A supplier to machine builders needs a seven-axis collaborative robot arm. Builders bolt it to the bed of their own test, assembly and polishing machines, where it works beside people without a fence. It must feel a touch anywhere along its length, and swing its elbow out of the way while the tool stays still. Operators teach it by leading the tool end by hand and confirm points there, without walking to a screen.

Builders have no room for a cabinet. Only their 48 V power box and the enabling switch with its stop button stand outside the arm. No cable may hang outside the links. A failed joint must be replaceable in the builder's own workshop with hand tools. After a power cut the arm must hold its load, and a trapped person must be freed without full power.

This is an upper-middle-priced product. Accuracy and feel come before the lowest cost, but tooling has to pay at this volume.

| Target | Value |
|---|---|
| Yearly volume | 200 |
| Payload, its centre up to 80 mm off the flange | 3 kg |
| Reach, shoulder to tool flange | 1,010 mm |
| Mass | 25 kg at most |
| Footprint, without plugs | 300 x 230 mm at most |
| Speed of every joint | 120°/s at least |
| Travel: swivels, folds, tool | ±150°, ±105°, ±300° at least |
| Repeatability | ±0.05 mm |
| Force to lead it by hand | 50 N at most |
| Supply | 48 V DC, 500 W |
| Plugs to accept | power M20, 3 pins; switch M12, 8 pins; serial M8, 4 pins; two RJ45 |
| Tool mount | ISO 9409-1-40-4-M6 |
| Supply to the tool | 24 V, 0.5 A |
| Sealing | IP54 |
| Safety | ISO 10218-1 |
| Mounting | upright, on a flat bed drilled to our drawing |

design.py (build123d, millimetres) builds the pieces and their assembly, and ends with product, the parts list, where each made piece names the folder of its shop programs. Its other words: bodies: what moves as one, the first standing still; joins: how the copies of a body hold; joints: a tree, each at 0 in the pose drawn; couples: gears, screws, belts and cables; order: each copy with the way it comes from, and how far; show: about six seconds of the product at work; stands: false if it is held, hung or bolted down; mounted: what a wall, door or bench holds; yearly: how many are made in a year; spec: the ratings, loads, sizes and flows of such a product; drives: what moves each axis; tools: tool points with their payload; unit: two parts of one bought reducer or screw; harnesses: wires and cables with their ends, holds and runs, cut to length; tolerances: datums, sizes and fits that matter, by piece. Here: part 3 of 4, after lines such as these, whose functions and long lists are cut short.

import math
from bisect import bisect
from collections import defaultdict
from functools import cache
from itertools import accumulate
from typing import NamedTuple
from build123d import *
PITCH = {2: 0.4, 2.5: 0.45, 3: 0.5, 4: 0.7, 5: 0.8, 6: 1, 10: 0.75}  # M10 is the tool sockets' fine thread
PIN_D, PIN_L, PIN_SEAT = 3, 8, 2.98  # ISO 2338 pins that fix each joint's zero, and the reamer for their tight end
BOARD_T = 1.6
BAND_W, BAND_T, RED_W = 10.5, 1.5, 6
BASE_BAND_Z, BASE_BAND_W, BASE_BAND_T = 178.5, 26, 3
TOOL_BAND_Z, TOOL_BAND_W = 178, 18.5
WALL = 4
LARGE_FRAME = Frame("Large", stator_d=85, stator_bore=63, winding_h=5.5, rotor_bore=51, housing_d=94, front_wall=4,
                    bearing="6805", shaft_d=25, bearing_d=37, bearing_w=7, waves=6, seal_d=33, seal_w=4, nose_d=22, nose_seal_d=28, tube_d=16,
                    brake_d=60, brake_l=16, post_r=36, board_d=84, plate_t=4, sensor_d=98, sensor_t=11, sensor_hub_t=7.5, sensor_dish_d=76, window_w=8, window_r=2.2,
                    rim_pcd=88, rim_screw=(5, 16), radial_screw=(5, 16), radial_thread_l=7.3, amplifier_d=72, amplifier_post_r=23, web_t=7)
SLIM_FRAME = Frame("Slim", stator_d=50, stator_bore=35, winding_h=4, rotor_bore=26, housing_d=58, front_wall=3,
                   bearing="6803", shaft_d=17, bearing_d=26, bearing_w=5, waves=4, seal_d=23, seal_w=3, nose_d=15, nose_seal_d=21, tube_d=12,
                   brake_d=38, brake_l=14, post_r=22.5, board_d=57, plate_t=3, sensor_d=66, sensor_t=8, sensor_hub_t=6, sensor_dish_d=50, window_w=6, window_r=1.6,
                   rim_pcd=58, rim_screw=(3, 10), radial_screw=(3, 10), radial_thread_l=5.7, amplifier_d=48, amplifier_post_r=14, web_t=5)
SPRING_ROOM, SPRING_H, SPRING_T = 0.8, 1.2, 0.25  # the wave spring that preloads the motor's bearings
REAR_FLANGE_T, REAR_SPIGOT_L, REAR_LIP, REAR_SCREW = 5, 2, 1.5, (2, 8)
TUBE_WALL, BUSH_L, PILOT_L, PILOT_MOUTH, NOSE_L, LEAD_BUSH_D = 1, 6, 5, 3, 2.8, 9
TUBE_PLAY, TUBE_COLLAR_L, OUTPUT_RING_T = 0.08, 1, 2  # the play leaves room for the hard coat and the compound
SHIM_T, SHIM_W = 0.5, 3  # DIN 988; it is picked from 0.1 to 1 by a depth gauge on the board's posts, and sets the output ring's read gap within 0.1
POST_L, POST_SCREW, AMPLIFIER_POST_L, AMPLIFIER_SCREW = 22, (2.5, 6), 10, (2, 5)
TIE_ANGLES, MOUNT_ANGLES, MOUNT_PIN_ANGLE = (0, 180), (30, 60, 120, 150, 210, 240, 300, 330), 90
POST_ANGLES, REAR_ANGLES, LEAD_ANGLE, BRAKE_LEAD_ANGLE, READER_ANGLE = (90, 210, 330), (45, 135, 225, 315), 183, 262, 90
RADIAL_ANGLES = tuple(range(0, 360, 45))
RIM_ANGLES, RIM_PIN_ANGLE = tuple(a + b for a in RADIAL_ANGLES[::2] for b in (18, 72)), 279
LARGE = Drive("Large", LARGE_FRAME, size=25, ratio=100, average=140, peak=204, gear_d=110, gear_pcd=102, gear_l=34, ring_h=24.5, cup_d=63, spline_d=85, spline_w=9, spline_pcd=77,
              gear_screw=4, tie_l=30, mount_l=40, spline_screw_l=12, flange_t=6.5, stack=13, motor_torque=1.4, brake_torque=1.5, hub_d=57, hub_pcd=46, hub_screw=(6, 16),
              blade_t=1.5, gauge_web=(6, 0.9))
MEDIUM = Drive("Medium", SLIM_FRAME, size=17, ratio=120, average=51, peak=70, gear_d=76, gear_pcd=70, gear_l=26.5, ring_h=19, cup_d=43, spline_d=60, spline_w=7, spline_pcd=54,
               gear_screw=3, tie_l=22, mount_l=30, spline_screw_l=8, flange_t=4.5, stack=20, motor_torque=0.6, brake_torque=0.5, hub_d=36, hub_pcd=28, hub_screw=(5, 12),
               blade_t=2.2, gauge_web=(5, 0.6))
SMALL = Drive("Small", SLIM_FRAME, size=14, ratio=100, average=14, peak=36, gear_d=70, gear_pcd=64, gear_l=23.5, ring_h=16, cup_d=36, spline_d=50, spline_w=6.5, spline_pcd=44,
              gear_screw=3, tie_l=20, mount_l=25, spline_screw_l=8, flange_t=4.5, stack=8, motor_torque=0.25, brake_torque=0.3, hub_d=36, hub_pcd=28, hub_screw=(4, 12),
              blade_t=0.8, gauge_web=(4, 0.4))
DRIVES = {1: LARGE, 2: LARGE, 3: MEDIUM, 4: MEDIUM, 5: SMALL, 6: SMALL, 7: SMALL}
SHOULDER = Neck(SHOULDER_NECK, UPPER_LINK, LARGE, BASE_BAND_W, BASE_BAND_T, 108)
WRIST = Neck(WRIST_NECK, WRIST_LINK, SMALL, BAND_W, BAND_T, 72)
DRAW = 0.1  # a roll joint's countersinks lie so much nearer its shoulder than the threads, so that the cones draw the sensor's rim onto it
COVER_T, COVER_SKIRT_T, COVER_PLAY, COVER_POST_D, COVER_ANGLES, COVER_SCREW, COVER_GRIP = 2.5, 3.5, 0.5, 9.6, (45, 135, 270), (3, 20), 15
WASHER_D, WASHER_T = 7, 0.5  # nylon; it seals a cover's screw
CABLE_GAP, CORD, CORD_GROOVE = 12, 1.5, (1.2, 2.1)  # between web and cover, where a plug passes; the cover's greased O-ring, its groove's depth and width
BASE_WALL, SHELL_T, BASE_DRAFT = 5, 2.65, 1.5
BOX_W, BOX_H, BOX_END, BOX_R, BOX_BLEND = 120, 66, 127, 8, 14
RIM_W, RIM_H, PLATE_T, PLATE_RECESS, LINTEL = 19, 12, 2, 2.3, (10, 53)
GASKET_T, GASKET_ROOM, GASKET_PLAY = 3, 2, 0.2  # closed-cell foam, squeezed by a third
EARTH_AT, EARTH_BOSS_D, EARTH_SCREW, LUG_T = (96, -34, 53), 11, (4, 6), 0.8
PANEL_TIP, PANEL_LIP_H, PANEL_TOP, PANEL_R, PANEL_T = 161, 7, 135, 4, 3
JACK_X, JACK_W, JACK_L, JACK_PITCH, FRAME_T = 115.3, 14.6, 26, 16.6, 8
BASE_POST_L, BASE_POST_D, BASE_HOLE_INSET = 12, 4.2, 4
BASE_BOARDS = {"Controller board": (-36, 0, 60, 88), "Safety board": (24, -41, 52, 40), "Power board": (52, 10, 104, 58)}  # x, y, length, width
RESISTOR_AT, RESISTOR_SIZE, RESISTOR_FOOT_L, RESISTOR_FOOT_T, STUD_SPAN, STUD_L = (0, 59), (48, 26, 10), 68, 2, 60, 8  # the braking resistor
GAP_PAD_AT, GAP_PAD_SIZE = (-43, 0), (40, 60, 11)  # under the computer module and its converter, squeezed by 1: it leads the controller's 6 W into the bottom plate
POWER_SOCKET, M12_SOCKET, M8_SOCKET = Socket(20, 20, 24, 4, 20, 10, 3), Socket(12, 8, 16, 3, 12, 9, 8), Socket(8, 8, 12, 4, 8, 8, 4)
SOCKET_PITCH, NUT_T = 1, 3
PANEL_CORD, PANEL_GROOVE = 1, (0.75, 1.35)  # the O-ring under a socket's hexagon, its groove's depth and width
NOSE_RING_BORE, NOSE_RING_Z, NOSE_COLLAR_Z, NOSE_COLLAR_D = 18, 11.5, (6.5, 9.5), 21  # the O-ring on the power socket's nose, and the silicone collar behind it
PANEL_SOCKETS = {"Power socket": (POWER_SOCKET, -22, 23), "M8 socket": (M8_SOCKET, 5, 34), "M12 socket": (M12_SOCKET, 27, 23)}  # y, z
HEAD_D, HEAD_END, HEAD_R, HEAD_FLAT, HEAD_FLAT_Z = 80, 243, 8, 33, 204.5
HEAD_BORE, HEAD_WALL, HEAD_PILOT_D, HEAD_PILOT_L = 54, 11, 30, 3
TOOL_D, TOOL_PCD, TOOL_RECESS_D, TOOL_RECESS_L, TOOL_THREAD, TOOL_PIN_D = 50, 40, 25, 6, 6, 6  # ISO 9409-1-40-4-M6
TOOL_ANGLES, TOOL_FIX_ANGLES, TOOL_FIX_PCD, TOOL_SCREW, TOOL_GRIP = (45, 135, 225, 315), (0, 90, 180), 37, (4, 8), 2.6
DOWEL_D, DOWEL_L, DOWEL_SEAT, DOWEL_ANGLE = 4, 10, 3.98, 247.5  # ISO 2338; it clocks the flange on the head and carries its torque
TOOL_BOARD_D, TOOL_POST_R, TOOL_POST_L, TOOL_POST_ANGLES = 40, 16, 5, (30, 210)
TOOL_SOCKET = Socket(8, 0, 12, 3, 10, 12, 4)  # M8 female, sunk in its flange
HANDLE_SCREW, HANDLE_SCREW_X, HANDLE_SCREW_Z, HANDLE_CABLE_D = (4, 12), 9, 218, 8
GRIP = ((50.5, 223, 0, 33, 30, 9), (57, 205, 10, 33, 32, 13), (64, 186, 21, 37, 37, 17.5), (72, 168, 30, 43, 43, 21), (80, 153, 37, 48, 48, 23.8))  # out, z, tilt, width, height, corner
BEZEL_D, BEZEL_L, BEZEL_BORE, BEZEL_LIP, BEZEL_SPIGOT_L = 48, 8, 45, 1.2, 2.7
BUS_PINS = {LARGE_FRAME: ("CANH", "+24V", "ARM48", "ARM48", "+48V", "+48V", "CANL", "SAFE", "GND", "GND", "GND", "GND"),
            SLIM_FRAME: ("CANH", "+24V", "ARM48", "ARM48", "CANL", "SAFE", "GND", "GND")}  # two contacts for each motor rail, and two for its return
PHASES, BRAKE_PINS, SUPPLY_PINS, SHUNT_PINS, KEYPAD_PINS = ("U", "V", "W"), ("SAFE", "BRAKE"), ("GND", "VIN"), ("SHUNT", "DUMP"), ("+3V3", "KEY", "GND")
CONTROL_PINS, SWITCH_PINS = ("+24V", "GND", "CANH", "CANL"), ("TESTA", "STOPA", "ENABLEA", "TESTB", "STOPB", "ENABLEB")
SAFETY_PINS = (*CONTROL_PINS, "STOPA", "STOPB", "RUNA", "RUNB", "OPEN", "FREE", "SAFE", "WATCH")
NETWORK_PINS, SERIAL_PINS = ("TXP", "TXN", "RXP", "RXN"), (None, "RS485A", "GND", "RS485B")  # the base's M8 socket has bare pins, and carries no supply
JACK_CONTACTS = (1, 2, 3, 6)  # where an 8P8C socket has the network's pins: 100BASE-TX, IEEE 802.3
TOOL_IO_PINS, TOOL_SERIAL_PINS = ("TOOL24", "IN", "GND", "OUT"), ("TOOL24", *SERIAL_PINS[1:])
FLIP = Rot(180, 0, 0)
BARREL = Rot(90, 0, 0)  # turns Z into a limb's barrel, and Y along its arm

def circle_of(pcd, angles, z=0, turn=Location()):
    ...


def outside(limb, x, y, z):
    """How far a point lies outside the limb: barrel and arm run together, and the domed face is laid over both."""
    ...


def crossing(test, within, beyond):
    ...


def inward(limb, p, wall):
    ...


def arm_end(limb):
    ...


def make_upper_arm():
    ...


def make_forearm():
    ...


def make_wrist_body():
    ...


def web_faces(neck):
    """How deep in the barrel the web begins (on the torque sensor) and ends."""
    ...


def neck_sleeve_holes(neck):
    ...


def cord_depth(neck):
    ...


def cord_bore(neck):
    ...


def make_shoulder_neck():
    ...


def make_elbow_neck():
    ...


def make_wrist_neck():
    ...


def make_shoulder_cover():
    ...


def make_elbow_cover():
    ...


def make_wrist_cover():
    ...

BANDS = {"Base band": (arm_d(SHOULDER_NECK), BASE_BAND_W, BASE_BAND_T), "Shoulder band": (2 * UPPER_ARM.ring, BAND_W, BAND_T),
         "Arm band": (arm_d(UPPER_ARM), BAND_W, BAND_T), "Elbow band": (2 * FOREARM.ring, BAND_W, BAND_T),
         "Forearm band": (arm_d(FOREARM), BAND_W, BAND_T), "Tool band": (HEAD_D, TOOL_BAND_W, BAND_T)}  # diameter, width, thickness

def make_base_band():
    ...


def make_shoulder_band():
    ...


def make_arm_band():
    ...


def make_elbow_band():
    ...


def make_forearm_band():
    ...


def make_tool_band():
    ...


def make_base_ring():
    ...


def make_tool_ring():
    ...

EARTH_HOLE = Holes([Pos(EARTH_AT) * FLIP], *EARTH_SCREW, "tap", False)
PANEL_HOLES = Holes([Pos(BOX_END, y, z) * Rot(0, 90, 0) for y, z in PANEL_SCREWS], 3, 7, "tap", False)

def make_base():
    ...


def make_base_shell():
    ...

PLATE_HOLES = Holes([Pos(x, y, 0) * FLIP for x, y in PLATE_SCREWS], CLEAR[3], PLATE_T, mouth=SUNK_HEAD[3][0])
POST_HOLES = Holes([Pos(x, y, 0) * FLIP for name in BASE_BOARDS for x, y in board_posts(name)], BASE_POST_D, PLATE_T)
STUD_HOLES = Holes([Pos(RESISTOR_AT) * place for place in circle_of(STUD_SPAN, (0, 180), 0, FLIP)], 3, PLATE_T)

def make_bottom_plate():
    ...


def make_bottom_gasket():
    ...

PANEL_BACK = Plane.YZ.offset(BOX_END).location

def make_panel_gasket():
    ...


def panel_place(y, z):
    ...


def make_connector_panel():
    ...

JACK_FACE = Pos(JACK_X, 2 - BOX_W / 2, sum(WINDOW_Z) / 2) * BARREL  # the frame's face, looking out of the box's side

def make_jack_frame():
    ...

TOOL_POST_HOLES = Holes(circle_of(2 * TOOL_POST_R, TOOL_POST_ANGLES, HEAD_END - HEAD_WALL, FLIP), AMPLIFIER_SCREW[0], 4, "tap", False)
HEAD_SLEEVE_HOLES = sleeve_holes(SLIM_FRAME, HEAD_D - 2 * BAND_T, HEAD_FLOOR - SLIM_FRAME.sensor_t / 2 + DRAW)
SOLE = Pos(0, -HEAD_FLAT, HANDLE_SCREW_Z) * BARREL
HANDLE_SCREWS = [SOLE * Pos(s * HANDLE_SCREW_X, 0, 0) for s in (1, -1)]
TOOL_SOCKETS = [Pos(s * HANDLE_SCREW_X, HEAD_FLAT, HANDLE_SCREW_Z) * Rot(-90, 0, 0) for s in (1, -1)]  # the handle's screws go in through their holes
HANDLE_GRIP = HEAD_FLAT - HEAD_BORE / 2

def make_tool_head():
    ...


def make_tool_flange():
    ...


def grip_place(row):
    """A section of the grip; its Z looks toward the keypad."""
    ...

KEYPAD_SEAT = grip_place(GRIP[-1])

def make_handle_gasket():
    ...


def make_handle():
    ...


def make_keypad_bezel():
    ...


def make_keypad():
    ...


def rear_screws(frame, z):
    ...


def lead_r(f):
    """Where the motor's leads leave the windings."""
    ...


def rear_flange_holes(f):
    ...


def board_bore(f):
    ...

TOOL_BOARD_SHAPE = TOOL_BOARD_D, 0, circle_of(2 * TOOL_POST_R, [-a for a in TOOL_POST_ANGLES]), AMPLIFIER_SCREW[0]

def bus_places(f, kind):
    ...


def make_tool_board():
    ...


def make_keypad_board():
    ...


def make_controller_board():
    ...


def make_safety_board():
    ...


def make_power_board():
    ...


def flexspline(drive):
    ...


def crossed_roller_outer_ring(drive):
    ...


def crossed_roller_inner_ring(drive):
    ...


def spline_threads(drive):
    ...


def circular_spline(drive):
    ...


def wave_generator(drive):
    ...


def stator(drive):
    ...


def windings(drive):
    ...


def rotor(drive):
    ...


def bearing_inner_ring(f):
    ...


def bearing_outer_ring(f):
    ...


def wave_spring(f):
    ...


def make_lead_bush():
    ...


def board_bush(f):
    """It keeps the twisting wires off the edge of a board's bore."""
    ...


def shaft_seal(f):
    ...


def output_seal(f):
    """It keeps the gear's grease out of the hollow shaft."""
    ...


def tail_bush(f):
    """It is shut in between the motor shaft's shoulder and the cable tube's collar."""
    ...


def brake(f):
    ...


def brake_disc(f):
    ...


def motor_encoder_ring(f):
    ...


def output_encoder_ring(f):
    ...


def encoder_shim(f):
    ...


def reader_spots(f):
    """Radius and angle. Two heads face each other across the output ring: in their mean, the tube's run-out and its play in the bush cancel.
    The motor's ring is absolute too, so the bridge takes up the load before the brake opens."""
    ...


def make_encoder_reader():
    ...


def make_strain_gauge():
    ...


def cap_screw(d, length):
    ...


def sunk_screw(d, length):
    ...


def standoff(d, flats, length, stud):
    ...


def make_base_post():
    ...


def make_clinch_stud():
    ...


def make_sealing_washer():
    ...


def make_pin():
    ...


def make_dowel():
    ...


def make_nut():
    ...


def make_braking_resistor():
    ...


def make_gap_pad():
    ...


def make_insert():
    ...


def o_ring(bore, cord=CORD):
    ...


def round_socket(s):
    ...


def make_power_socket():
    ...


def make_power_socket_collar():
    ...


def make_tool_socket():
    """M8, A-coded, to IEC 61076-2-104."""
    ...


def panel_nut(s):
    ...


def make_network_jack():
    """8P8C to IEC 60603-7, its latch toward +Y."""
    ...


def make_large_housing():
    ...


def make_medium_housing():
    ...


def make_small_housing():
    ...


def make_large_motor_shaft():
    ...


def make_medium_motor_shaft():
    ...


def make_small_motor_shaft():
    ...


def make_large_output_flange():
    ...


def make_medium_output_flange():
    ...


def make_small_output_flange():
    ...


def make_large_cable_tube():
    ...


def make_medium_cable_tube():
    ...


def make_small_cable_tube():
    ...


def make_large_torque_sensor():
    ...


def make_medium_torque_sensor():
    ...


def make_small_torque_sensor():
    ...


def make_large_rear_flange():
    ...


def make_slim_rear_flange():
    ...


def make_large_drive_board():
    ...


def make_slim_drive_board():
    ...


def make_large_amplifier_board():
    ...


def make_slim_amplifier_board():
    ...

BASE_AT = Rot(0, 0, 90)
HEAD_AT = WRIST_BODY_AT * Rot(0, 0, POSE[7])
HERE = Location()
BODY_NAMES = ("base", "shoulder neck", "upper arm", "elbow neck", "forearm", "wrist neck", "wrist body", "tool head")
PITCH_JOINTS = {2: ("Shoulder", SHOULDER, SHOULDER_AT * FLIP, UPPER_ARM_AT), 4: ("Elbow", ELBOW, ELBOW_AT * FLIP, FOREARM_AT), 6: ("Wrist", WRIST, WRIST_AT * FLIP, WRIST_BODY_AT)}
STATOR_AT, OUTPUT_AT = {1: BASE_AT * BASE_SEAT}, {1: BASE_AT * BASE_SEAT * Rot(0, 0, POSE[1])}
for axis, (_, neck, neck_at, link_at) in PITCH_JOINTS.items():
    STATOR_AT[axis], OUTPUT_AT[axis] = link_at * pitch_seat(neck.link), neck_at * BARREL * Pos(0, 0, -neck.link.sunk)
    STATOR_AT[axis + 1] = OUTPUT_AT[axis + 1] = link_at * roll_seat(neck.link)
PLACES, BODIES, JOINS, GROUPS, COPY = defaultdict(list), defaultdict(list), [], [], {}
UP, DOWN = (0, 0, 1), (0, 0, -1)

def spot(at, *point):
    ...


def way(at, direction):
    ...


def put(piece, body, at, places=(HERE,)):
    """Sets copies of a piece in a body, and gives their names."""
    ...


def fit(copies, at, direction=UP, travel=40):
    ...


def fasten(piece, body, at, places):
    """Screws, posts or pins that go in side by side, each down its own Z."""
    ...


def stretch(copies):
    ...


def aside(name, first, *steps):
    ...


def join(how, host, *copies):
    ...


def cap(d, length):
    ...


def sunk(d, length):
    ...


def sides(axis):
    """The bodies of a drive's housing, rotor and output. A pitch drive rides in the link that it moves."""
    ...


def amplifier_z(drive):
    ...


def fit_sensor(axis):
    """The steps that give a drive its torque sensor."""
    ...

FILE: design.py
def build_drive(axis):
    """A whole joint, which is wired, run and calibrated on the bench. Both bearings are pressed onto the shaft by their inner rings before it goes in."""
    drive, at, out_at, (fixed, spinning, output) = DRIVES[axis], STATOR_AT[axis], OUTPUT_AT[axis], sides(axis)
    f = drive.frame

    def one(size, piece, body, z=0, facing=HERE):
        names = put(f"{size.name} {piece}", body, (out_at if body == output else at) * Pos(0, 0, z) * facing)
        COPY[axis, piece] = names[0]
        return names

    def bearing(z):
        return one(f, "bearing outer ring", fixed, z) + one(f, "bearing inner ring", spinning, z)

    case, shaft = one(drive, "housing", fixed), one(drive, "motor shaft", spinning)
    coils, magnets = one(drive, "stator", fixed) + one(drive, "windings", fixed), one(drive, "rotor", spinning)
    seal, front, rear = one(f, "shaft seal", fixed, f.bearing_w - f.front_wall + 1), bearing(-f.front_wall), bearing(drive.rear_face + REAR_LIP)
    spring = one(f, "wave spring", fixed, f.bearing_w - f.front_wall + (SPRING_ROOM - SPRING_T) / 2)
    lead_bush = put("Lead bush", fixed, at * Pos(0, 0, drive.rear_face) * rear_flange_holes(f)[-1].places[0] * FLIP)
    lid, bush = one(f, "rear flange", fixed, drive.rear_face), one(f, "tail bush", spinning, drive.shaft_end)
    gear = (one(drive, "wave generator", spinning) + one(drive, "flexspline", fixed) + one(drive, "crossed roller outer ring", fixed)
            + one(drive, "crossed roller inner ring", output) + one(drive, "circular spline", output))
    stop = one(drive, "brake", fixed, drive.rear_face) + one(drive, "brake disc", spinning, drive.rear_face)
    motor_ring, output_ring = one(f, "motor encoder ring", spinning, drive.rear_face), one(f, "output encoder ring", output, drive.track_z)
    flange, tube = one(drive, "output flange", output, drive.gear_l), one(drive, "cable tube", output, drive.track_z)
    nose_seal, shim = one(f, "output seal", output, drive.gear_l - 1 + f.seal_w, FLIP), one(f, "encoder shim", output, drive.track_z + OUTPUT_RING_T)
    board, liner = (one(f, piece, fixed, drive.board_z, FLIP) for piece in ("drive board", "board bush"))
    readers = put("Encoder reader", fixed, at, [circle_of(2 * r, [angle], drive.board_z)[0] for r, angle in reader_spots(f).values()])
    join("glue", case, coils[0], front[0])  # the front bearing's compound cures under the spring's preload
    join("press", case, seal[0])
    join("press", flange, nose_seal[0])
    join("glue", lid, rear[0], lead_bush[0])
    join("glue", shaft, magnets[0], motor_ring[0])
    join("press", shaft, front[1], rear[1], bush[0], gear[0], stop[1])
    join("glue", tube, output_ring[0], flange[0])  # the flange takes a low-strength compound, and is drawn off the tube to service the gear
    join("solder", board, *readers)
    join("glue", board, *liner)
    board_screws = fasten(cap(*POST_SCREW), fixed, at, circle_of(2 * f.post_r, POST_ANGLES, drive.board_z - BOARD_T, FLIP))
    COPY[axis, "board screw"] = board_screws["put"][-1]
    return aside(f"drive {axis}", case, fit(seal, at, DOWN, 50), fit(spring, at, DOWN, 50), fit(coils, at, DOWN, 50),
                 fit(aside(f"motor shaft {axis}", shaft, fit(magnets, at, DOWN, 60), fit(rear, at, DOWN), fit(front, at), fit(bush, at, DOWN)), at, DOWN, 80),
                 fit(lid, at, DOWN), fit(lead_bush, at, DOWN), fasten(cap(*REAR_SCREW), fixed, at, rear_screws(f, drive.rear_face)),
                 fit(gear, at), fasten(cap(drive.gear_screw, drive.tie_l), fixed, at, circle_of(drive.gear_pcd, TIE_ANGLES, drive.ring_h)),
                 fit(stop, at, DOWN), fasten("Board post", fixed, at, circle_of(2 * f.post_r, POST_ANGLES, drive.board_z + POST_L, FLIP)), fit(motor_ring, at, DOWN),
                 fit(aside(f"output flange {axis}", flange, fit(nose_seal, at, DOWN)), at),
                 fasten(cap(drive.gear_screw, drive.spline_screw_l), output, out_at, circle_of(drive.spline_pcd, RADIAL_ANGLES, drive.gear_l + f.plate_t)),
                 fit(aside(f"cable tube {axis}", tube, fit(shim, at, DOWN), fit(output_ring, at, DOWN)), at, DOWN, 120),
                 fit(aside(f"drive board {axis}", board, fit(readers, at), fit(liner, at, DOWN)), at, DOWN), board_screws, *fit_sensor(axis))


def mount_drive(axis, link):
    """The steps that screw a finished drive into its link, through the notches in its sensor."""
    drive, at, fixed, unit = DRIVES[axis], STATOR_AT[axis], sides(axis)[0], build_drive(axis)
    pin = fasten("Pin", fixed, at, circle_of(drive.gear_pcd, [MOUNT_PIN_ANGLE], -drive.flange_t - PIN_L / 2))
    screws = fasten(cap(drive.gear_screw, drive.mount_l), fixed, at, circle_of(drive.gear_pcd, MOUNT_ANGLES, drive.ring_h))
    join("press", link, *pin["put"])
    COPY[axis, "mounting screw"] = screws["put"][-1]
    return [pin | {"travel": 60}, fit(unit, at, UP, 125), screws | {"travel": 90}]


def close_roll_joint(axis, at, holes, band, band_at):
    """The screws round a roll joint's sensor, and the band that hides them."""
    body, threads_at = BODY_NAMES[axis], Pos(way(OUTPUT_AT[axis], (0, 0, -DRAW))) * at
    screws = [fasten(sunk(*DRIVES[axis].frame.radial_screw), body, threads_at, [place]) | {"travel": 15} for place in holes.places]
    return [*screws, stretch(put(band, body, band_at))]


def build_tool_head():
    """It is built and wired on the bench, and comes off the arm whole, by its ring of screws and one plug."""
    body, at = BODY_NAMES[7], HEAD_AT
    seat, sole, flange_at, board_at = at * KEYPAD_SEAT, at * SOLE, at * Pos(0, 0, HEAD_END), at * Pos(0, 0, HEAD_END - HEAD_WALL - TOOL_POST_L) * FLIP
    handle, bezel = put("Handle", body, at), put("Keypad bezel", body, seat)
    inserts = fasten("Insert", body, at, [place * FLIP for place in HANDLE_SCREWS])
    join("press", handle, *inserts["put"])  # knurled, and melted in
    key_board, keypad = put("Keypad board", body, seat * Pos(0, 0, BEZEL_SPIGOT_L)), put("Keypad", body, seat * Pos(0, 0, BEZEL_SPIGOT_L + BOARD_T))
    join("glue", handle, *bezel, *key_board)  # handle and keypad are changed as one
    keys = aside("keypad", key_board, fit(keypad, seat), fit(bezel, seat))
    grip = aside("handle", handle, inserts, fit(put("Handle gasket", body, sole * Pos(0, 0, GASKET_ROOM - GASKET_T)), sole, DOWN), fit(keys, seat))
    shell, dowel = put("Tool head", body, at), fasten("Dowel", body, flange_at, circle_of(TOOL_PCD, [DOWEL_ANGLE], -DOWEL_L / 2))
    join("press", shell, *dowel["put"])
    head = aside("tool head", shell, dowel, fit(grip, sole), fasten(cap(*HANDLE_SCREW), body, at, [place * Pos(0, 0, -HANDLE_GRIP) * FLIP for place in HANDLE_SCREWS]) | {"travel": 85},
                 fasten("Tool post", body, at, TOOL_POST_HOLES.places) | {"travel": 65}, fit(put("Tool board", body, board_at), board_at, UP, 65),
                 fasten(cap(*AMPLIFIER_SCREW), body, board_at, [place * Pos(0, 0, BOARD_T) for place in TOOL_BOARD_SHAPE[2]]) | {"travel": 65}, fasten("Tool socket", body, at, TOOL_SOCKETS),
                 fit(put("Tool flange", body, flange_at), at), fasten(cap(*TOOL_SCREW), body, flange_at, circle_of(TOOL_FIX_PCD, TOOL_FIX_ANGLES, TOOL_GRIP)))
    return [fit(head, at), *close_roll_joint(7, at, HEAD_SLEEVE_HOLES, "Tool band", at * Pos(0, 0, TOOL_BAND_Z))]


def build_base():
    body, at, plate_at = BODY_NAMES[0], BASE_AT, BASE_AT * Pos(0, 0, PLATE_RECESS - PLATE_T)
    base, shell, frame, red = put("Base", body, at), put("Base shell", body, at), put("Jack frame", body, at * JACK_FACE), put("Base ring", body, at * Pos(0, 0, BASE_BAND_Z - RED_W))
    jacks = put("Network jack", body, at * JACK_FACE, [Rot(0, 0, a) * Pos(0, JACK_PITCH / 2, 0) for a in (0, 180)])
    join("glue", base, *frame, *shell, *red)
    join("glue", frame, *jacks)
    panel, sockets = put("Connector panel", body, at), []
    for name, (_, y, z) in PANEL_SOCKETS.items():
        face = at * panel_place(y, z)
        sealed = aside(f"{name} with its O-ring", put(name, body, face), stretch(put(f"{name} O-ring", body, face * Pos(0, 0, PANEL_GROOVE[0] / 2))))
        sockets += [fit(sealed, face), fasten(f"{name} nut", body, face, [Pos(0, 0, -PANEL_T) * FLIP])]
    sockets.append(stretch(put("Power socket seal", body, PLACES["Power socket"][0] * Pos(0, 0, NOSE_RING_Z))))
    sockets.append(stretch(put("Power socket collar", body, PLACES["Power socket"][0])))
    earth = fasten(cap(*EARTH_SCREW), body, at, [EARTH_HOLE.places[0] * Pos(0, 0, LUG_T)]) | {"travel": 65}
    plate, posts = put("Bottom plate", body, plate_at), put("Base post", body, plate_at, [place * FLIP for place in POST_HOLES.places])
    posts += put("Clinch stud", body, plate_at, [place * FLIP for place in STUD_HOLES.places])
    join("press", plate, *posts)  # they clinch themselves
    resistor = [fit(put("Braking resistor", body, plate_at * Pos(*RESISTOR_AT, PLATE_T)), at),  # on heat paste
                fasten("Nut M3", body, plate_at, [place * FLIP * Pos(0, 0, PLATE_T + RESISTOR_FOOT_T) for place in STUD_HOLES.places])]
    pad = put("Gap pad", body, plate_at * Pos(*GAP_PAD_AT, PLATE_T))
    join("glue", plate, *pad)  # by its adhesive face
    boards = [put(name, body, plate_at * Pos(x, y, BASE_POST_L))[0] for name, (x, y, _, _) in BASE_BOARDS.items()]
    return [{"put": base}, fit(aside("network sockets", frame, fit(jacks, at * JACK_FACE, DOWN)), at, (1, 0, 0)),
            fit(aside("connector panel", panel, fit(put("Panel gasket", body, at * PANEL_BACK * Pos(0, 0, GASKET_ROOM - GASKET_T)), at, (-1, 0, 0)), *sockets), at, (1, 0, 0)),
            fasten(cap(3, 10), body, at, [place * Pos(0, 0, 5) for place in PANEL_HOLES.places]), earth, *mount_drive(1, base), fit(shell, at, UP, 170), fit(red, at),
            fit(aside("controller", plate, fit(posts, at, DOWN), fit(put("Bottom gasket", body, at * Pos(0, 0, PLATE_RECESS)), at), *resistor, fit(pad, at), fit(boards, at),
                      fasten(cap(3, 6), body, plate_at, [place * FLIP * Pos(0, 0, BASE_POST_L + BOARD_T) for place in POST_HOLES.places])), at, DOWN),
            fasten(sunk(3, 6), body, plate_at, PLATE_HOLES.places)]


def build_limb_pair(axis, roll_band, pitch_band):
    """A neck, and the link that it carries. A drive is changed whole, with its sensor and boards, by parting its own joint alone, at whatever angle its brake holds it."""
    name, neck, neck_at, link_at = PITCH_JOINTS[axis]
    neck_body, link_body, f = BODY_NAMES[axis - 1], BODY_NAMES[axis], DRIVES[axis].frame
    barrel, far = neck_at * BARREL, web_faces(neck)[1]
    steps = [fit(put(f"{name} neck", neck_body, neck_at), neck_at, DOWN, 30),
             *close_roll_joint(axis - 1, neck_at, neck_sleeve_holes(neck), roll_band, neck_at * Pos(0, 0, arm_end(neck.limb)) * FLIP)]
    link = put(link_body.capitalize(), link_body, link_at)
    inside = mount_drive(axis + 1, link) + mount_drive(axis, link)
    if neck is WRIST:
        red = put("Tool ring", link_body, link_at * Pos(0, 0, TOOL_BAND_Z - RED_W))
        join("glue", link, *red)
        inside += [fit(red, link_at), *build_tool_head()]
    cover = aside(f"{name.lower()} cover", put(f"{name} cover", neck_body, neck_at),
                  stretch(put(f"{f.name} cover seal", neck_body, barrel * Pos(0, 0, cord_depth(neck)))))
    rim_screws = fasten(cap(*f.rim_screw), neck_body, barrel, circle_of(f.rim_pcd, RIM_ANGLES, far))
    COPY[axis, "rim screw"] = rim_screws["put"][-1]
    return [*steps, fit(aside(link_body, link, *inside), barrel, DOWN, 70), rim_screws,
            fit(cover, barrel), fasten("Sealing washer", neck_body, barrel, circle_of(f.rim_pcd, COVER_ANGLES, far + COVER_GRIP)),
            fasten(cap(*COVER_SCREW), neck_body, barrel, circle_of(f.rim_pcd, COVER_ANGLES, far + COVER_GRIP + WASHER_T)), stretch(put(pitch_band, neck_body, barrel * Pos(0, 0, -BAND_W / 2)))]


STEPS = [*build_base(), *build_limb_pair(2, "Base band", "Shoulder band"), *build_limb_pair(4, "Arm band", "Elbow band"), *build_limb_pair(6, "Forearm band", "Arm band")]


# ================================================================ wiring
# Supply rails, with their currents without end. A stroke lasts under 2 s, and the controller holds each motor rail to 10 A in it, and VIN to 10.4 A at all times.
#   VIN    48 V, 10.4 A  from the power box, which keeps the mains out of the arm, through the M20 socket to a 15 A fuse; the socket's third pin earths the base
#   BUS    48 V, 8.9 A   behind two force-guided stop relays in series and a soft start
#   DUMP   48 V, 3 A     from BUS through a 4 A time-lag fuse: the braking resistor, which takes 600 W from 53.5 V. Both safety channels trip if it stays on for 0.4 s
#   +48V   48 V, 5 A     from BUS through a 7.5 A fuse: motors 1 and 2
#   ARM48  48 V, 4.5 A   from BUS through a 7.5 A fuse: motors 3 to 7. Both motor rails together get no more than BUS's 8.9 A. These two fuses open from 10.1 A, and two 5 A contacts and two AWG20 wires share each rail and return
#   SAFE   48 V, 0.7 A   through a 1.5 A fuse and contacts of its own in both relays: brake coils and the gate drivers' enable; no motor can feed it
#   +24V   24 V, 1.5 A   through a 2 A fuse, and on during a stop: controller, safety board, relay coils, every joint's logic and the tool
#   TOOL24 24 V, 0.6 A   from +24V through a switch on the tool board that limits it to 0.73 A: both tool sockets
#   +3V3   3.3 V, 0.5 A  each board's own converter, which on a drive board also takes the motor rail; 1.5 A on the controller
# All these fuses sit in holders on the power board. CANH and CANL are a twisted pair of their own in every harness.
# Motors: three-phase bridge on the drive board, by "Motor". Brakes: its low-side switch, by "Brake". Keys: tool board, by "Keypad".
# Encoders: readers soldered to the drive board; a cell on the slim board keeps axis 7's turns counted while the arm is off.
# Torque sensors: gauge ribbons to the amplifier board, which puts their readings on the CAN bus.
# Stop button and enabling switch: M12 socket, by "Stop". An open stop contact leaves the drives 0.25 s to ramp down; then each safety processor drops its relay, which cuts BUS and SAFE.
# On overspeed, runaway or a hung processor there is no such wait: the relay opens within 40 ms.
# Through a joint the wires lie loose, and are tied with the joint in the middle of its travel. Over the 97 to 122 mm between the boards, axes 1 to 6 twist them by 1750 degrees
# a metre at most, where the thickest bears 2550; axis 7 twists its thin ones by 3710, where they bear 3950.
# To free a person after a stop, the enabling switch feeds SAFE alone, and a key on the handle opens one brake at a time, in short pulses from its drive board.
LOGIC_AMPS, BRAKE_AMPS, TOOL_AMPS = 0.06, 0.1, 0.6
MOTOR_AMPS = {"+48V": {1: 5, 2: 4}, "ARM48": {1: 4.5, 2: 4.5, 3: 4.5, 4: 3.7, 5: 2, 6: 1.5, 7: 1}}  # into each drive
CAN, CAN_PAIR = ("CANH", "CANL"), "AWG28 flex PTFE twisted pair"  # laid up at 15 mm, and without a jacket, so that it takes a joint's twist
COLOURS = {"PE": "green-yellow", "VIN": "red", "+48V": "red", "ARM48": "brown", "SAFE": "violet", "+24V": "orange", "+3V3": "pink", "GND": "black", "CANH": "yellow", "CANL": "green"}
SPARE_COLOURS = ("brown", "white", "blue", "grey", "violet")
DRIVE_LEADS = {LARGE: (59, 44), MEDIUM: (44, 34), SMALL: (44, 34)}  # free lengths: motor, brake
TUBE_LEADS = {LARGE: (24, 158, 33), MEDIUM: (17, 146, 38), SMALL: (17, 131, 38)}  # to the drive board's tie, through the tube, and from the amplifier's tie
LIMB_LEADS = {2: ((150, 54), (180, 170)), 4: ((135, 34), (185, 135)), 6: ((163, 34), (175, 130))}  # before and after the tape: in the neck, and in the link, where they reach a drive held outside it
TAPE_Z = {2: 125, 4: 68, 6: 66}  # along each link
HARNESSES = []


def header(board, ref, **words):
    return {"board": board, "ref": ref, **words}


def terminals(copy, how, at, direction, pitch):
    return {"on": copy, "by": how, "at": spot(at, 0, 0, 0), "out": way(at, direction), "row": way(at, (1, 0, 0)), "pitch": pitch}


def solder_cups(copy, socket, face):
    back = face * Pos(0, 0, -socket.thread_l)
    cups = circle_of(0.44 * socket.nose_d, [360 * k / socket.pins for k in range(socket.pins)])
    return {"on": copy, "by": "solder", "at": spot(back, 0, 0, 0), "out": way(back, DOWN), "pins": {str(k): spot(back * cup, 0, 0, 0) for k, cup in enumerate(cups, 1)}}


def tape(copy, at, point, along):
    return {"tape": {"by": "tape", "on": copy, "at": spot(at, *point), "along": way(at, along)}}


def lay(name, after, start, end, wires, route, cover=None, holds=None):
    """route: free lengths, points and holds between the ends."""
    HARNESSES.append({"name": name, "after": after, "ends": {"a": start, "b": end}, "holds": holds or {}, "runs": [{"via": ["a", *route, "b"]} | ({"cover": cover} if cover else {})], "wires": wires})


def harness(name, after, start, end, nets, route, power="AWG26 silicone", amps=0.5, signal="AWG28 silicone", contacts=(), **dress):
    """Wires from pin to like pin, or from those contacts of a standard socket."""
    loaded = ("+24V", "TOOL24", *SUPPLY_PINS, *SHUNT_PINS, *BRAKE_PINS, *PHASES)
    sizes = dict.fromkeys(loaded, power) | dict.fromkeys(CAN, CAN_PAIR)
    wires = [[net, f"a.{contacts[pin - 1] if contacts else pin}", f"b.{pin}", f"{sizes.get(net, signal)} {COLOURS.get(net, SPARE_COLOURS[pin % 5])}", amps if net in loaded else 0.02] for pin, net in enumerate(nets, 1) if net]
    lay(name, after, start, end, wires, route, **dress)


def bus(name, after, start, end, pins, axis, route, **dress):
    """The bus into a drive, or after the last into the tool board, with the rails that are still needed there. pins: the nets of each end's header."""
    drives = len(DRIVES) + 1 - axis
    heavy, light = ("AWG20 flex PTFE", "AWG24 flex PTFE") if drives else ("AWG26 flex PTFE",) * 2
    loads = {rail: (heavy, amps[axis]) for rail, amps in MOTOR_AMPS.items() if axis in amps} | {"+24V": (light, TOOL_AMPS + drives * LOGIC_AMPS)}
    loads |= {"SAFE": (light, drives * BRAKE_AMPS)} if drives else {}
    loads |= {"GND": (heavy, sum(amps for _, amps in loads.values()))} | dict.fromkeys(CAN, (CAN_PAIR, 0.02))
    wires = []
    for net, (size, amps) in loads.items():
        contacts = list(zip(*([pin for pin, other in enumerate(nets, 1) if other == net] for nets in pins)))[:None if drives else 1]
        wires += [[net, f"a.{a}", f"b.{b}", f"{size} {COLOURS[net]}", round(amps / len(contacts), 2)] for a, b in contacts]
    lay(name, after, start, end, wires, route, **dress)


def wire_drive(axis):
    drive, at, out_at, board, amplifier = DRIVES[axis], STATOR_AT[axis], OUTPUT_AT[axis], COPY[axis, "drive board"], COPY[axis, "amplifier board"]
    f, large, fitted, (motor_l, brake_l), tube_l = drive.frame, drive is LARGE, f"@drive board {axis}", DRIVE_LEADS[drive], TUBE_LEADS[drive]
    leads = terminals(COPY[axis, "windings"], "lead", at * circle_of(2 * lead_r(f), [LEAD_ANGLE], drive.winding_end, Rot(0, 0, 90))[0], DOWN, 1.8)
    harness(f"Motor {axis}", fitted, leads, header(board, "J3", fitted_in_place=True), PHASES, [motor_l, spot(at * Rot(0, 0, LEAD_ANGLE), f.post_r + 0.5, 0, drive.board_z)],
            "AWG18 PTFE" if large else "AWG20 PTFE", 9 if large else 5, cover="sleeve")
    leads = terminals(COPY[axis, "brake"], "lead", at * circle_of(f.brake_d, [BRAKE_LEAD_ANGLE], drive.rear_face - 4, Rot(0, 90, 0))[0], (0, 0.8, 0.6), 1.2)
    harness(f"Brake {axis}", fitted, leads, header(board, "J4"), BRAKE_PINS, [brake_l], "AWG28 PTFE", BRAKE_AMPS)
    # a tie on each board keeps the joint's twist from the crimps
    ties, arches = {}, []
    for kind, copy, board_at, heading in (("drive", board, at * Pos(0, 0, drive.board_z) * FLIP, 1), ("amplifier", amplifier, out_at * Pos(0, 0, amplifier_z(drive)), -1)):
        tie = bus_places(f, kind)[2]
        ties[f"{kind} tie"] = {"tie": copy, "at": spot(board_at * tie, 0, 0, f.tube_d / 4), "along": way(board_at * tie, (heading, 0, 0))}
        arches += [spot(board_at, tie.position.X / 3, tie.position.Y / 3, BOARD_T + f.tube_d / 4), spot(board_at, 0, 0, -f.tube_d / 3)][::heading]
    bus(f"Tube {axis}", COPY[axis, "last screw"], header(board, "J2", keyed="white label"), header(amplifier, "J2", fitted_in_place=True, keyed="white label"), [BUS_PINS[f]] * 2, axis + axis % 2,
        [tube_l[0], "drive tie", tube_l[1], *arches, "amplifier tie", tube_l[2]], holds=ties)


def wire_limb_pair(axis):
    name, neck, neck_at, link_at = PITCH_JOINTS[axis]
    f, link, limb, (neck_l, link_l) = DRIVES[axis].frame, BODY_NAMES[axis].capitalize(), neck.link.limb, LIMB_LEADS[axis]
    held = tape(f"{name} neck-1", neck_at, (0, -web_faces(neck)[1] - f.tube_d / 4, f.rim_pcd / 2 + 6), DOWN)
    over_board = spot(neck_at, 0, neck.link.sunk - amplifier_z(DRIVES[axis]) - BOARD_T - f.tube_d / 4, f.amplifier_d / 2)
    held["tape"]["after"] = COPY[axis, "rim screw"]
    waist = [spot(neck_at, 0, (back - front) / 2, z) for z, _, front, back in neck.limb.rows[4:1:-2]]
    bus(f"{name} neck", COPY[axis - 1, "mounting screw"], header(COPY[axis - 1, "amplifier board"], "J1"), header(COPY[axis, "amplifier board"], "J1", after=COPY[axis, "rim screw"]),
        [BUS_PINS[f]] * 2, axis, [neck_l[0], *waist, "tape", neck_l[1], over_board], cover="twisted", holds=held)
    here, further = (inward(limb, Vector(0, crossing(lambda y: outside(limb, 0, y, z), -limb.ring / 2, -2 * limb.ring), z), WALL + 2.6) for z in (TAPE_Z[axis], TAPE_Z[axis] - 1))
    bus(link, f"{link}-1", header(COPY[axis + 1, "drive board"], "J1"), header(COPY[axis, "drive board"], "J1"), [BUS_PINS[SLIM_FRAME], BUS_PINS[f]], axis + 1,
        [link_l[0], "tape", link_l[1]], cover="twisted", holds=tape(f"{link}-1", link_at, here, (further - here).normalized()))


def wire_base():
    power, safety, controller, boards_screwed = "Power board-1", "Safety board-1", "Controller board-1", f"{cap(3, 6)}-1"
    cups = {name: solder_cups(f"{name}-1", socket, BASE_AT * panel_place(y, z)) for name, (socket, y, z) in PANEL_SOCKETS.items()}

    def under_roof(y):
        return tape("Base-1", BASE_AT, (88, y, BOX_H - BASE_WALL - 1.9), (-1, 0, 0))

    harness("Supply", "Power socket nut-1", cups["Power socket"], header(power, "J1"), SUPPLY_PINS, [130], "AWG16 silicone", 10.4)
    supply = HARNESSES[-1]
    supply["ends"]["earth"] = {"on": f"{cap(*EARTH_SCREW)}-1", "by": f"ring M{EARTH_SCREW[0]}", "at": spot(BASE_AT, *EARTH_AT), "out": way(BASE_AT, (0, 1, 0)), "row": DOWN}
    supply["runs"].append(["a", 90, "earth"])
    supply["wires"].append(["PE", "a.3", "earth.1", f"AWG16 silicone {COLOURS['PE']}"])
    harness("Stop", "M12 socket nut-1", cups["M12 socket"], header(safety, "J2"), SWITCH_PINS, [72, "tape", 115], signal="AWG26 silicone", amps=0.1, cover="sleeve", holds=under_roof(22))
    harness("Serial", "M8 socket nut-1", cups["M8 socket"], header(controller, "J4", keyed="blue housing"), SERIAL_PINS, [74, "tape", 140], amps=0.1, cover="twisted", holds=under_roof(34))
    for k, (jack, colour) in enumerate(zip(PLACES["Network jack"], ("green", "yellow")), 1):
        harness(f"Network {k}", "@network sockets", terminals(f"Network jack-{k}", "solder", jack * Pos(0, 0, -JACK_L), DOWN, 2), header(controller, f"J{k + 1}", keyed=f"{colour} label"),
                [f"{net}{k}" for net in NETWORK_PINS], [35 + 15 * k, "tape", 150], signal="AWG26 PTFE", contacts=JACK_CONTACTS, cover="twisted", holds=under_roof(10 * k - 30))
    harness("Safety", boards_screwed, header(power, "J3"), header(safety, "J1"), SAFETY_PINS, [55], amps=0.2, cover="twisted")
    harness("Control", boards_screwed, header(power, "J4", keyed="red housing"), header(controller, "J1", keyed="red housing"), CONTROL_PINS, [55], amps=0.3, cover="twisted")
    leads = terminals("Braking resistor-1", "lead", PLACES["Braking resistor"][0] * Pos(-RESISTOR_SIZE[0] / 3, 0, RESISTOR_SIZE[2]), UP, 4)
    harness("Shunt", boards_screwed, leads, header(power, "J5"), SHUNT_PINS, [70], "AWG18 silicone", 3)
    bus("Arm", "@drive 1", header(COPY[1, "drive board"], "J1"), header(power, "J2"), [BUS_PINS[LARGE_FRAME]] * 2, 1, [150], cover="twisted")


def wire_tool_head():
    board = "Tool board-1"
    bus("Tool", COPY[7, "mounting screw"], header(COPY[7, "amplifier board"], "J1"), header(board, "J1"), [BUS_PINS[SLIM_FRAME], CONTROL_PINS], 8, [65], cover="twisted")
    harness("Keypad", "Keypad-1", header("Keypad board-1", "J1"), header(board, "J2"), KEYPAD_PINS,
            [125, spot(HEAD_AT * grip_place(GRIP[2]), 0, 0, 0), spot(HEAD_AT * SOLE, 0, 0, 0)], "AWG28 silicone", 0.02)
    for k, (face, nets, colour) in enumerate(zip(TOOL_SOCKETS, (TOOL_IO_PINS, TOOL_SERIAL_PINS), ("red", "blue")), 1):
        harness(f"Tool socket {k}", f"Tool socket-{k}", solder_cups(f"Tool socket-{k}", TOOL_SOCKET, HEAD_AT * face), header(board, f"J{k + 2}", keyed=f"{colour} label"), nets, [45], "AWG28 silicone")


for axis in DRIVES:
    wire_drive(axis)
for axis in PITCH_JOINTS:
    wire_limb_pair(axis)
wire_base()
wire_tool_head()


def copies(name, piece):
    return [place * piece for place in PLACES[name]]


if __name__ == "__main__":
    assembly = Compound(children=[
        *copies("Base", make_base()),  # Base
        *copies("Base shell", make_base_shell()),  # Base shell
        *copies("Jack frame", make_jack_frame()),  # Jack frame
        *copies("Base ring", make_base_ring()),  # Base ring
        *copies("Network jack", make_network_jack()),  # Network jack
        *copies("Connector panel", make_connector_panel()),  # Connector panel

        *copies("Power socket", make_power_socket()),  # Power socket
        *copies("Power socket seal", o_ring(NOSE_RING_BORE)),  # Power socket seal
        *copies("Power socket collar", make_power_socket_collar()),  # Power socket collar
        *copies("Power socket O-ring", o_ring(POWER_SOCKET.thread, PANEL_CORD)),  # Power socket O-ring
        *copies("Power socket nut", panel_nut(POWER_SOCKET)),  # Power socket nut
        *copies("M8 socket", round_socket(M8_SOCKET)),  # M8 socket
        *copies("M8 socket O-ring", o_ring(M8_SOCKET.thread, PANEL_CORD)),  # M8 socket O-ring
        *copies("M8 socket nut", panel_nut(M8_SOCKET)),  # M8 socket nut
        *copies("M12 socket", round_socket(M12_SOCKET)),  # M12 socket
        *copies("M12 socket O-ring", o_ring(M12_SOCKET.thread, PANEL_CORD)),  # M12 socket O-ring
        *copies("M12 socket nut", panel_nut(M12_SOCKET)),  # M12 socket nut
        *copies("Screw M4x6", cap_screw(4, 6)),  # Screw M4x6
        *copies("Bottom plate", make_bottom_plate()),  # Bottom plate
        *copies("Base post", make_base_post()),  # Base post
        *copies("Clinch stud", make_clinch_stud()),  # Clinch stud
        *copies("Braking resistor", make_braking_resistor()),  # Braking resistor
        *copies("Nut M3", make_nut()),  # Nut M3
        *copies("Gap pad", make_gap_pad()),  # Gap pad
        *copies("Controller board", make_controller_board()),  # Controller board
        *copies("Safety board", make_safety_board()),  # Safety board
        *copies("Power board", make_power_board()),  # Power board
        *copies("Panel gasket", make_panel_gasket()),  # Panel gasket
        *copies("Screw M3x10", cap_screw(3, 10)),  # Screw M3x10
        *copies("Large housing", make_large_housing()),  # Large housing
        *copies("Large motor shaft", make_large_motor_shaft()),  # Large motor shaft
        *copies("Large stator", stator(LARGE)),  # Large stator
        *copies("Large windings", windings(LARGE)),  # Large windings
        *copies("Large rotor", rotor(LARGE)),  # Large rotor
        *copies("Large shaft seal", shaft_seal(LARGE_FRAME)),  # Large shaft seal
        *copies("Large bearing outer ring", bearing_outer_ring(LARGE_FRAME)),  # Large bearing outer ring
        *copies("Large bearing inner ring", bearing_inner_ring(LARGE_FRAME)),  # Large bearing inner ring
        *copies("Large wave spring", wave_spring(LARGE_FRAME)),  # Large wave spring
        *copies("Lead bush", make_lead_bush()),  # Lead bush
        *copies("Large rear flange", make_large_rear_flange()),  # Large rear flange
        *copies("Large tail bush", tail_bush(LARGE_FRAME)),  # Large tail bush
        *copies("Large wave generator", wave_generator(LARGE)),  # Large wave generator
        *copies("Large flexspline", flexspline(LARGE)),  # Large flexspline
        *copies("Large crossed roller outer ring", crossed_roller_outer_ring(LARGE)),  # Large crossed roller outer ring
        *copies("Large crossed roller inner ring", crossed_roller_inner_ring(LARGE)),  # Large crossed roller inner ring
        *copies("Large circular spline", circular_spline(LARGE)),  # Large circular spline
        *copies("Large brake", brake(LARGE_FRAME)),  # Large brake
        *copies("Large brake disc", brake_disc(LARGE_FRAME)),  # Large brake disc
        *copies("Large motor encoder ring", motor_encoder_ring(LARGE_FRAME)),  # Large motor encoder ring
        *copies("Large output encoder ring", output_encoder_ring(LARGE_FRAME)),  # Large output encoder ring
        *copies("Large encoder shim", encoder_shim(LARGE_FRAME)),  # Large encoder shim
        *copies("Large output seal", output_seal(LARGE_FRAME)),  # Large output seal
        *copies("Large output flange", make_large_output_flange()),  # Large output flange
        *copies("Large cable tube", make_large_cable_tube()),  # Large cable tube
        *copies("Large drive board", make_large_drive_board()),  # Large drive board
        *copies("Large board bush", board_bush(LARGE_FRAME)),  # Large board bush
        *copies("Encoder reader", make_encoder_reader()),  # Encoder reader
        *copies("Screw M2.5x6", cap_screw(2.5, 6)),  # Screw M2.5x6
        *copies("Screw M2x8", cap_screw(2, 8)),  # Screw M2x8
        *copies("Screw M4x30", cap_screw(4, 30)),  # Screw M4x30
        *copies("Board post", standoff(POST_SCREW[0], 4.5, POST_L, 7.5)),  # Board post
        *copies("Screw M4x12", cap_screw(4, 12)),  # Screw M4x12
        *copies("Pin", make_pin()),  # Pin
        *copies("Large torque sensor", make_large_torque_sensor()),  # Large torque sensor
        *copies("Strain gauge", make_strain_gauge()),  # Strain gauge
        *copies("Large amplifier board", make_large_amplifier_board()),  # Large amplifier board
        *copies("Screw M4x40", cap_screw(4, 40)),  # Screw M4x40
        *copies("Short post", standoff(AMPLIFIER_SCREW[0], 4, AMPLIFIER_POST_L, 3)),  # Short post
        *copies("Screw M6x16", cap_screw(6, 16)),  # Screw M6x16
        *copies("Screw M2x5", cap_screw(2, 5)),  # Screw M2x5
        *copies("Bottom gasket", make_bottom_gasket()),  # Bottom gasket
        *copies("Screw M3x6", cap_screw(3, 6)),  # Screw M3x6
        *copies("Countersunk screw M3x6", sunk_screw(3, 6)),  # Countersunk screw M3x6
        *copies("Shoulder neck", make_shoulder_neck()),  # Shoulder neck
        *copies("Countersunk screw M5x16", sunk_screw(5, 16)),  # Countersunk screw M5x16
        *copies("Base band", make_base_band()),  # Base band
        *copies("Upper arm", make_upper_arm()),  # Upper arm
        *copies("Medium housing", make_medium_housing()),  # Medium housing
        *copies("Medium motor shaft", make_medium_motor_shaft()),  # Medium motor shaft
        *copies("Medium stator", stator(MEDIUM)),  # Medium stator
        *copies("Medium windings", windings(MEDIUM)),  # Medium windings
        *copies("Medium rotor", rotor(MEDIUM)),  # Medium rotor
        *copies("Slim shaft seal", shaft_seal(SLIM_FRAME)),  # Slim shaft seal
        *copies("Slim bearing outer ring", bearing_outer_ring(SLIM_FRAME)),  # Slim bearing outer ring
        *copies("Slim bearing inner ring", bearing_inner_ring(SLIM_FRAME)),  # Slim bearing inner ring
        *copies("Slim wave spring", wave_spring(SLIM_FRAME)),  # Slim wave spring
        *copies("Slim rear flange", make_slim_rear_flange()),  # Slim rear flange
        *copies("Slim tail bush", tail_bush(SLIM_FRAME)),  # Slim tail bush
        *copies("Medium wave generator", wave_generator(MEDIUM)),  # Medium wave generator
        *copies("Medium flexspline", flexspline(MEDIUM)),  # Medium flexspline
        *copies("Medium crossed roller outer ring", crossed_roller_outer_ring(MEDIUM)),  # Medium crossed roller outer ring
        *copies("Medium crossed roller inner ring", crossed_roller_inner_ring(MEDIUM)),  # Medium crossed roller inner ring
        *copies("Medium circular spline", circular_spline(MEDIUM)),  # Medium circular spline
        *copies("Medium brake", brake(SLIM_FRAME)),  # Medium brake
        *copies("Medium brake disc", brake_disc(SLIM_FRAME)),  # Medium brake disc
        *copies("Slim motor encoder ring", motor_encoder_ring(SLIM_FRAME)),  # Slim motor encoder ring
        *copies("Slim output encoder ring", output_encoder_ring(SLIM_FRAME)),  # Slim output encoder ring
        *copies("Slim encoder shim", encoder_shim(SLIM_FRAME)),  # Slim encoder shim
        *copies("Slim output seal", output_seal(SLIM_FRAME)),  # Slim output seal
        *copies("Medium output flange", make_medium_output_flange()),  # Medium output flange
        *copies("Medium cable tube", make_medium_cable_tube()),  # Medium cable tube
        *copies("Slim drive board", make_slim_drive_board()),  # Slim drive board
        *copies("Slim board bush", board_bush(SLIM_FRAME)),  # Slim board bush
        *copies("Screw M3x22", cap_screw(3, 22)),  # Screw M3x22
        *copies("Screw M3x8", cap_screw(3, 8)),  # Screw M3x8
        *copies("Medium torque sensor", make_medium_torque_sensor()),  # Medium torque sensor
        *copies("Slim amplifier board", make_slim_amplifier_board()),  # Slim amplifier board
        *copies("Screw M3x30", cap_screw(3, 30)),  # Screw M3x30
        *copies("Screw M5x12", cap_screw(5, 12)),  # Screw M5x12
        *copies("Shoulder cover", make_shoulder_cover()),  # Shoulder cover
        *copies("Large cover seal", o_ring(cord_bore(SHOULDER))),  # Large cover seal
        *copies("Screw M5x16", cap_screw(5, 16)),  # Screw M5x16
        *copies("Sealing washer", make_sealing_washer()),  # Sealing washer
        *copies("Shoulder band", make_shoulder_band()),  # Shoulder band
        *copies("Elbow neck", make_elbow_neck()),  # Elbow neck
        *copies("Countersunk screw M3x10", sunk_screw(3, 10)),  # Countersunk screw M3x10
        *copies("Arm band", make_arm_band()),  # Arm band
        *copies("Forearm", make_forearm()),  # Forearm
        *copies("Small housing", make_small_housing()),  # Small housing
        *copies("Small motor shaft", make_small_motor_shaft()),  # Small motor shaft
        *copies("Small stator", stator(SMALL)),  # Small stator
        *copies("Small windings", windings(SMALL)),  # Small windings
        *copies("Small rotor", rotor(SMALL)),  # Small rotor
        *copies("Small wave generator", wave_generator(SMALL)),  # Small wave generator
        *copies("Small flexspline", flexspline(SMALL)),  # Small flexspline
        *copies("Small crossed roller outer ring", crossed_roller_outer_ring(SMALL)),  # Small crossed roller outer ring
        *copies("Small crossed roller inner ring", crossed_roller_inner_ring(SMALL)),  # Small crossed roller inner ring
        *copies("Small circular spline", circular_spline(SMALL)),  # Small circular spline
        *copies("Small brake", brake(SLIM_FRAME)),  # Small brake
        *copies("Small brake disc", brake_disc(SLIM_FRAME)),  # Small brake disc
        *copies("Small output flange", make_small_output_flange()),  # Small output flange
        *copies("Small cable tube", make_small_cable_tube()),  # Small cable tube
        *copies("Screw M3x20", cap_screw(3, 20)),  # Screw M3x20
        *copies("Small torque sensor", make_small_torque_sensor()),  # Small torque sensor
        *copies("Screw M3x25", cap_screw(3, 25)),  # Screw M3x25
        *copies("Elbow cover", make_elbow_cover()),  # Elbow cover
        *copies("Slim cover seal", o_ring(cord_bore(WRIST))),  # Slim cover seal
        *copies("Elbow band", make_elbow_band()),  # Elbow band
        *copies("Wrist neck", make_wrist_neck()),  # Wrist neck
        *copies("Forearm band", make_forearm_band()),  # Forearm band
        *copies("Wrist body", make_wrist_body()),  # Wrist body
        *copies("Tool ring", make_tool_ring()),  # Tool ring
        *copies("Handle", make_handle()),  # Handle
        *copies("Keypad bezel", make_keypad_bezel()),  # Keypad bezel
        *copies("Insert", make_insert()),  # Insert
        *copies("Keypad board", make_keypad_board()),  # Keypad board
        *copies("Keypad", make_keypad()),  # Keypad
        *copies("Handle gasket", make_handle_gasket()),  # Handle gasket
        *copies("Tool head", make_tool_head()),  # Tool head
        *copies("Dowel", make_dowel()),  # Dowel
        *copies("Tool post", standoff(AMPLIFIER_SCREW[0], 4, TOOL_POST_L, 3)),  # Tool post
        *copies("Tool board", make_tool_board()),  # Tool board
        *copies("Tool socket", make_tool_socket()),  # Tool socket
        *copies("Tool flange", make_tool_flange()),  # Tool flange
        *copies("Screw M4x8", cap_screw(4, 8)),  # Screw M4x8
        *copies("Tool band", make_tool_band()),  # Tool band
        *copies("Wrist cover", make_wrist_cover()),  # Wrist cover
    ])


# ================================================================ the product
WHITE, RED, BLACK = "#f1f2f0 paint", "#d2231a anodised aluminium", "black rubber"


def made(name, material, finish):
    return {name: {"folder": name.lower().replace(" ", "_"), "material": material, "finish": finish}}


def bought(name, what, material, finish, grams, threads=()):
    return {name: {"bought": what, "material": material, "finish": finish, "grams": grams} | ({"threads": list(threads)} if threads else {})}


def thread(male, d, z0, z1, pitch=None, at=HERE):
    return {"male": male, "d": d, "pitch": pitch or PITCH[d], "from": spot(at, 0, 0, z0), "to": spot(at, 0, 0, z1)}


def drive_pieces(drive, gear_grams, motor_grams, brake_grams):
    n, f = drive.name, drive.frame
    gear = f"strain wave reducer, high-torque hat unit {drive.size}, rim {drive.gear_d}, with crossed roller bearing, {drive.ratio} to 1, {drive.average} N m average"
    motor = f"frameless torque motor {f.stator_d} x {drive.stack}, 48 V, {drive.motor_torque} N m"
    stop = f"spring-applied hollow-shaft brake {drive.brake_torque} N m, 48 V 5 W, {f.brake_d} x {f.brake_l}"
    pieces = (made(f"{n} housing", "aluminium 6061-T6", "aluminium") | made(f"{n} motor shaft", "alloy steel 42CrMo4", "steel") | made(f"{n} output flange", "aluminium 7075-T6", "aluminium")
              | made(f"{n} cable tube", "aluminium 6061-T6", "aluminium") | made(f"{n} torque sensor", "alloy steel 42CrMo4", "nickel"))
    for part, grams in zip(("flexspline", "crossed roller outer ring", "crossed roller inner ring", "circular spline", "wave generator"), gear_grams):
        taps = [thread(False, drive.gear_screw, 0, -drive.spline_w, at=p) for p in spline_threads(drive).places] if part == "circular spline" else ()
        pieces |= bought(f"{n} {part}", gear, "steel", "blackened steel" if "ring" in part else "steel", grams, taps)
    return (pieces | bought(f"{n} stator", motor + ", stator", "laminated silicon steel", "steel", motor_grams[0]) | bought(f"{n} windings", motor + ", stator", "copper, potted", "copper", motor_grams[1])
            | bought(f"{n} rotor", motor + ", rotor", "steel ring with neodymium magnets", "nickel", motor_grams[2])
            | bought(f"{n} brake", stop, "steel", "zinc steel", brake_grams[0]) | bought(f"{n} brake disc", stop, "steel", "blackened steel", brake_grams[1]))


def frame_pieces(f, ring_grams, neck):
    n = f.name
    return (made(f"{n} rear flange", "aluminium 6061-T6", "aluminium") | made(f"{n} drive board", "FR4", "green") | made(f"{n} amplifier board", "FR4", "green")
            | {f"{n} bearing {side} ring": {"bought": f"BEARING {f.bearing}"} for side in ("inner", "outer")}
            | {f"{n} cover seal": {"bought": f"ORING {cord_bore(neck):g}x{CORD}"}}
            | {f"{n} wave spring": {"bought": f"wave spring washer for bearing {f.bearing}", "material": "spring steel", "finish": "blackened steel", "flexible": True}}
            | bought(f"{n} shaft seal", f"shaft seal {f.shaft_d} x {f.seal_d} x {f.seal_w}", "rubber NBR", BLACK, 2)
            | bought(f"{n} output seal", f"shaft seal {f.nose_d} x {f.nose_seal_d} x {f.seal_w}", "rubber NBR", BLACK, 1.5)
            | bought(f"{n} encoder shim", f"shim ring {f.tube_d} x {f.tube_d + 2 * SHIM_W} x {SHIM_T}, steel, DIN 988", "steel", "steel", 0.6)
            | bought(f"{n} board bush", f"nylon cable bush {board_bore(f)} x 2", "PA6", "black plastic", 0.08)
            | bought(f"{n} tail bush", f"polymer plain bush {f.tube_d} x {f.tube_d + 2} x {BUSH_L}", "PEEK with PTFE", "black plastic", 0.4)
            | bought(f"{n} motor encoder ring", f"magnetic encoder ring, axial nonius track, bore {f.shaft_d - 1}, absolute 17 bit", "steel", "blackened steel", ring_grams[0])
            | bought(f"{n} output encoder ring", f"magnetic encoder ring, axial nonius track, bore {f.tube_d}, absolute 19 bit", "steel", "blackened steel", ring_grams[1]))


PIECES = (drive_pieces(LARGE, (120, 640, 370, 170, 140), (164, 168, 120), (220, 40)) | drive_pieces(MEDIUM, (55, 215, 135, 70, 50), (99, 43, 65), (70, 18))
          | drive_pieces(SMALL, (55, 190, 70, 45, 30), (40, 43, 33), (70, 18)) | frame_pieces(LARGE_FRAME, (32, 6.5), SHOULDER) | frame_pieces(SLIM_FRAME, (25, 5), WRIST))
for names, material, finish in (
        (("Base", "Shoulder neck", "Upper arm", "Elbow neck", "Forearm", "Wrist neck", "Wrist body"), "aluminium A356", WHITE),
        (("Base shell",), "ABS", "#f1f2f0 plastic"), (("Connector panel", "Shoulder cover", "Elbow cover", "Wrist cover", "Handle", "Keypad bezel"), "PA12", WHITE),
        (("Jack frame",), "PA12", "black plastic"), (BANDS, "rubber NBR", BLACK), (("Bottom gasket", "Panel gasket", "Handle gasket"), "foam", BLACK), (("Keypad",), "silicone", BLACK),
        (("Base ring", "Tool ring"), "aluminium 6061-T6", RED), (("Tool head",), "aluminium 6061-T6", WHITE), (("Tool flange",), "aluminium 7075-T6", "aluminium"),
        (("Bottom plate",), "aluminium 5052-H32", "aluminium"), ((*BASE_BOARDS, "Tool board", "Keypad board"), "FR4", "green")):
    for name in names:
        PIECES |= made(name, material, finish)
for name, rating in zip(PANEL_SOCKETS, ("60 V, 20 A", "30 V, 3 A", "30 V, 2 A")):
    s = PANEL_SOCKETS[name][0]
    PIECES |= bought(name, f"circular connector M{s.thread}, male, {s.pins} pins, panel, front mount, IP67, {rating}", "brass", "nickel", round(s.thread ** 2 / 9), [thread(True, s.thread, 0, -s.thread_l, SOCKET_PITCH)])
    PIECES |= bought(f"{name} nut", f"panel nut M{s.thread} x {SOCKET_PITCH}", "brass", "nickel", s.thread / 4, [thread(False, s.thread, 0, NUT_T, SOCKET_PITCH)])
    PIECES[f"{name} O-ring"] = {"bought": f"ORING {s.thread}x{PANEL_CORD}"}
PIECES |= {name: {"bought": name.replace("Countersunk screw", "ISO10642").replace("Screw", "ISO4762")} for name in PLACES if "crew M" in name}
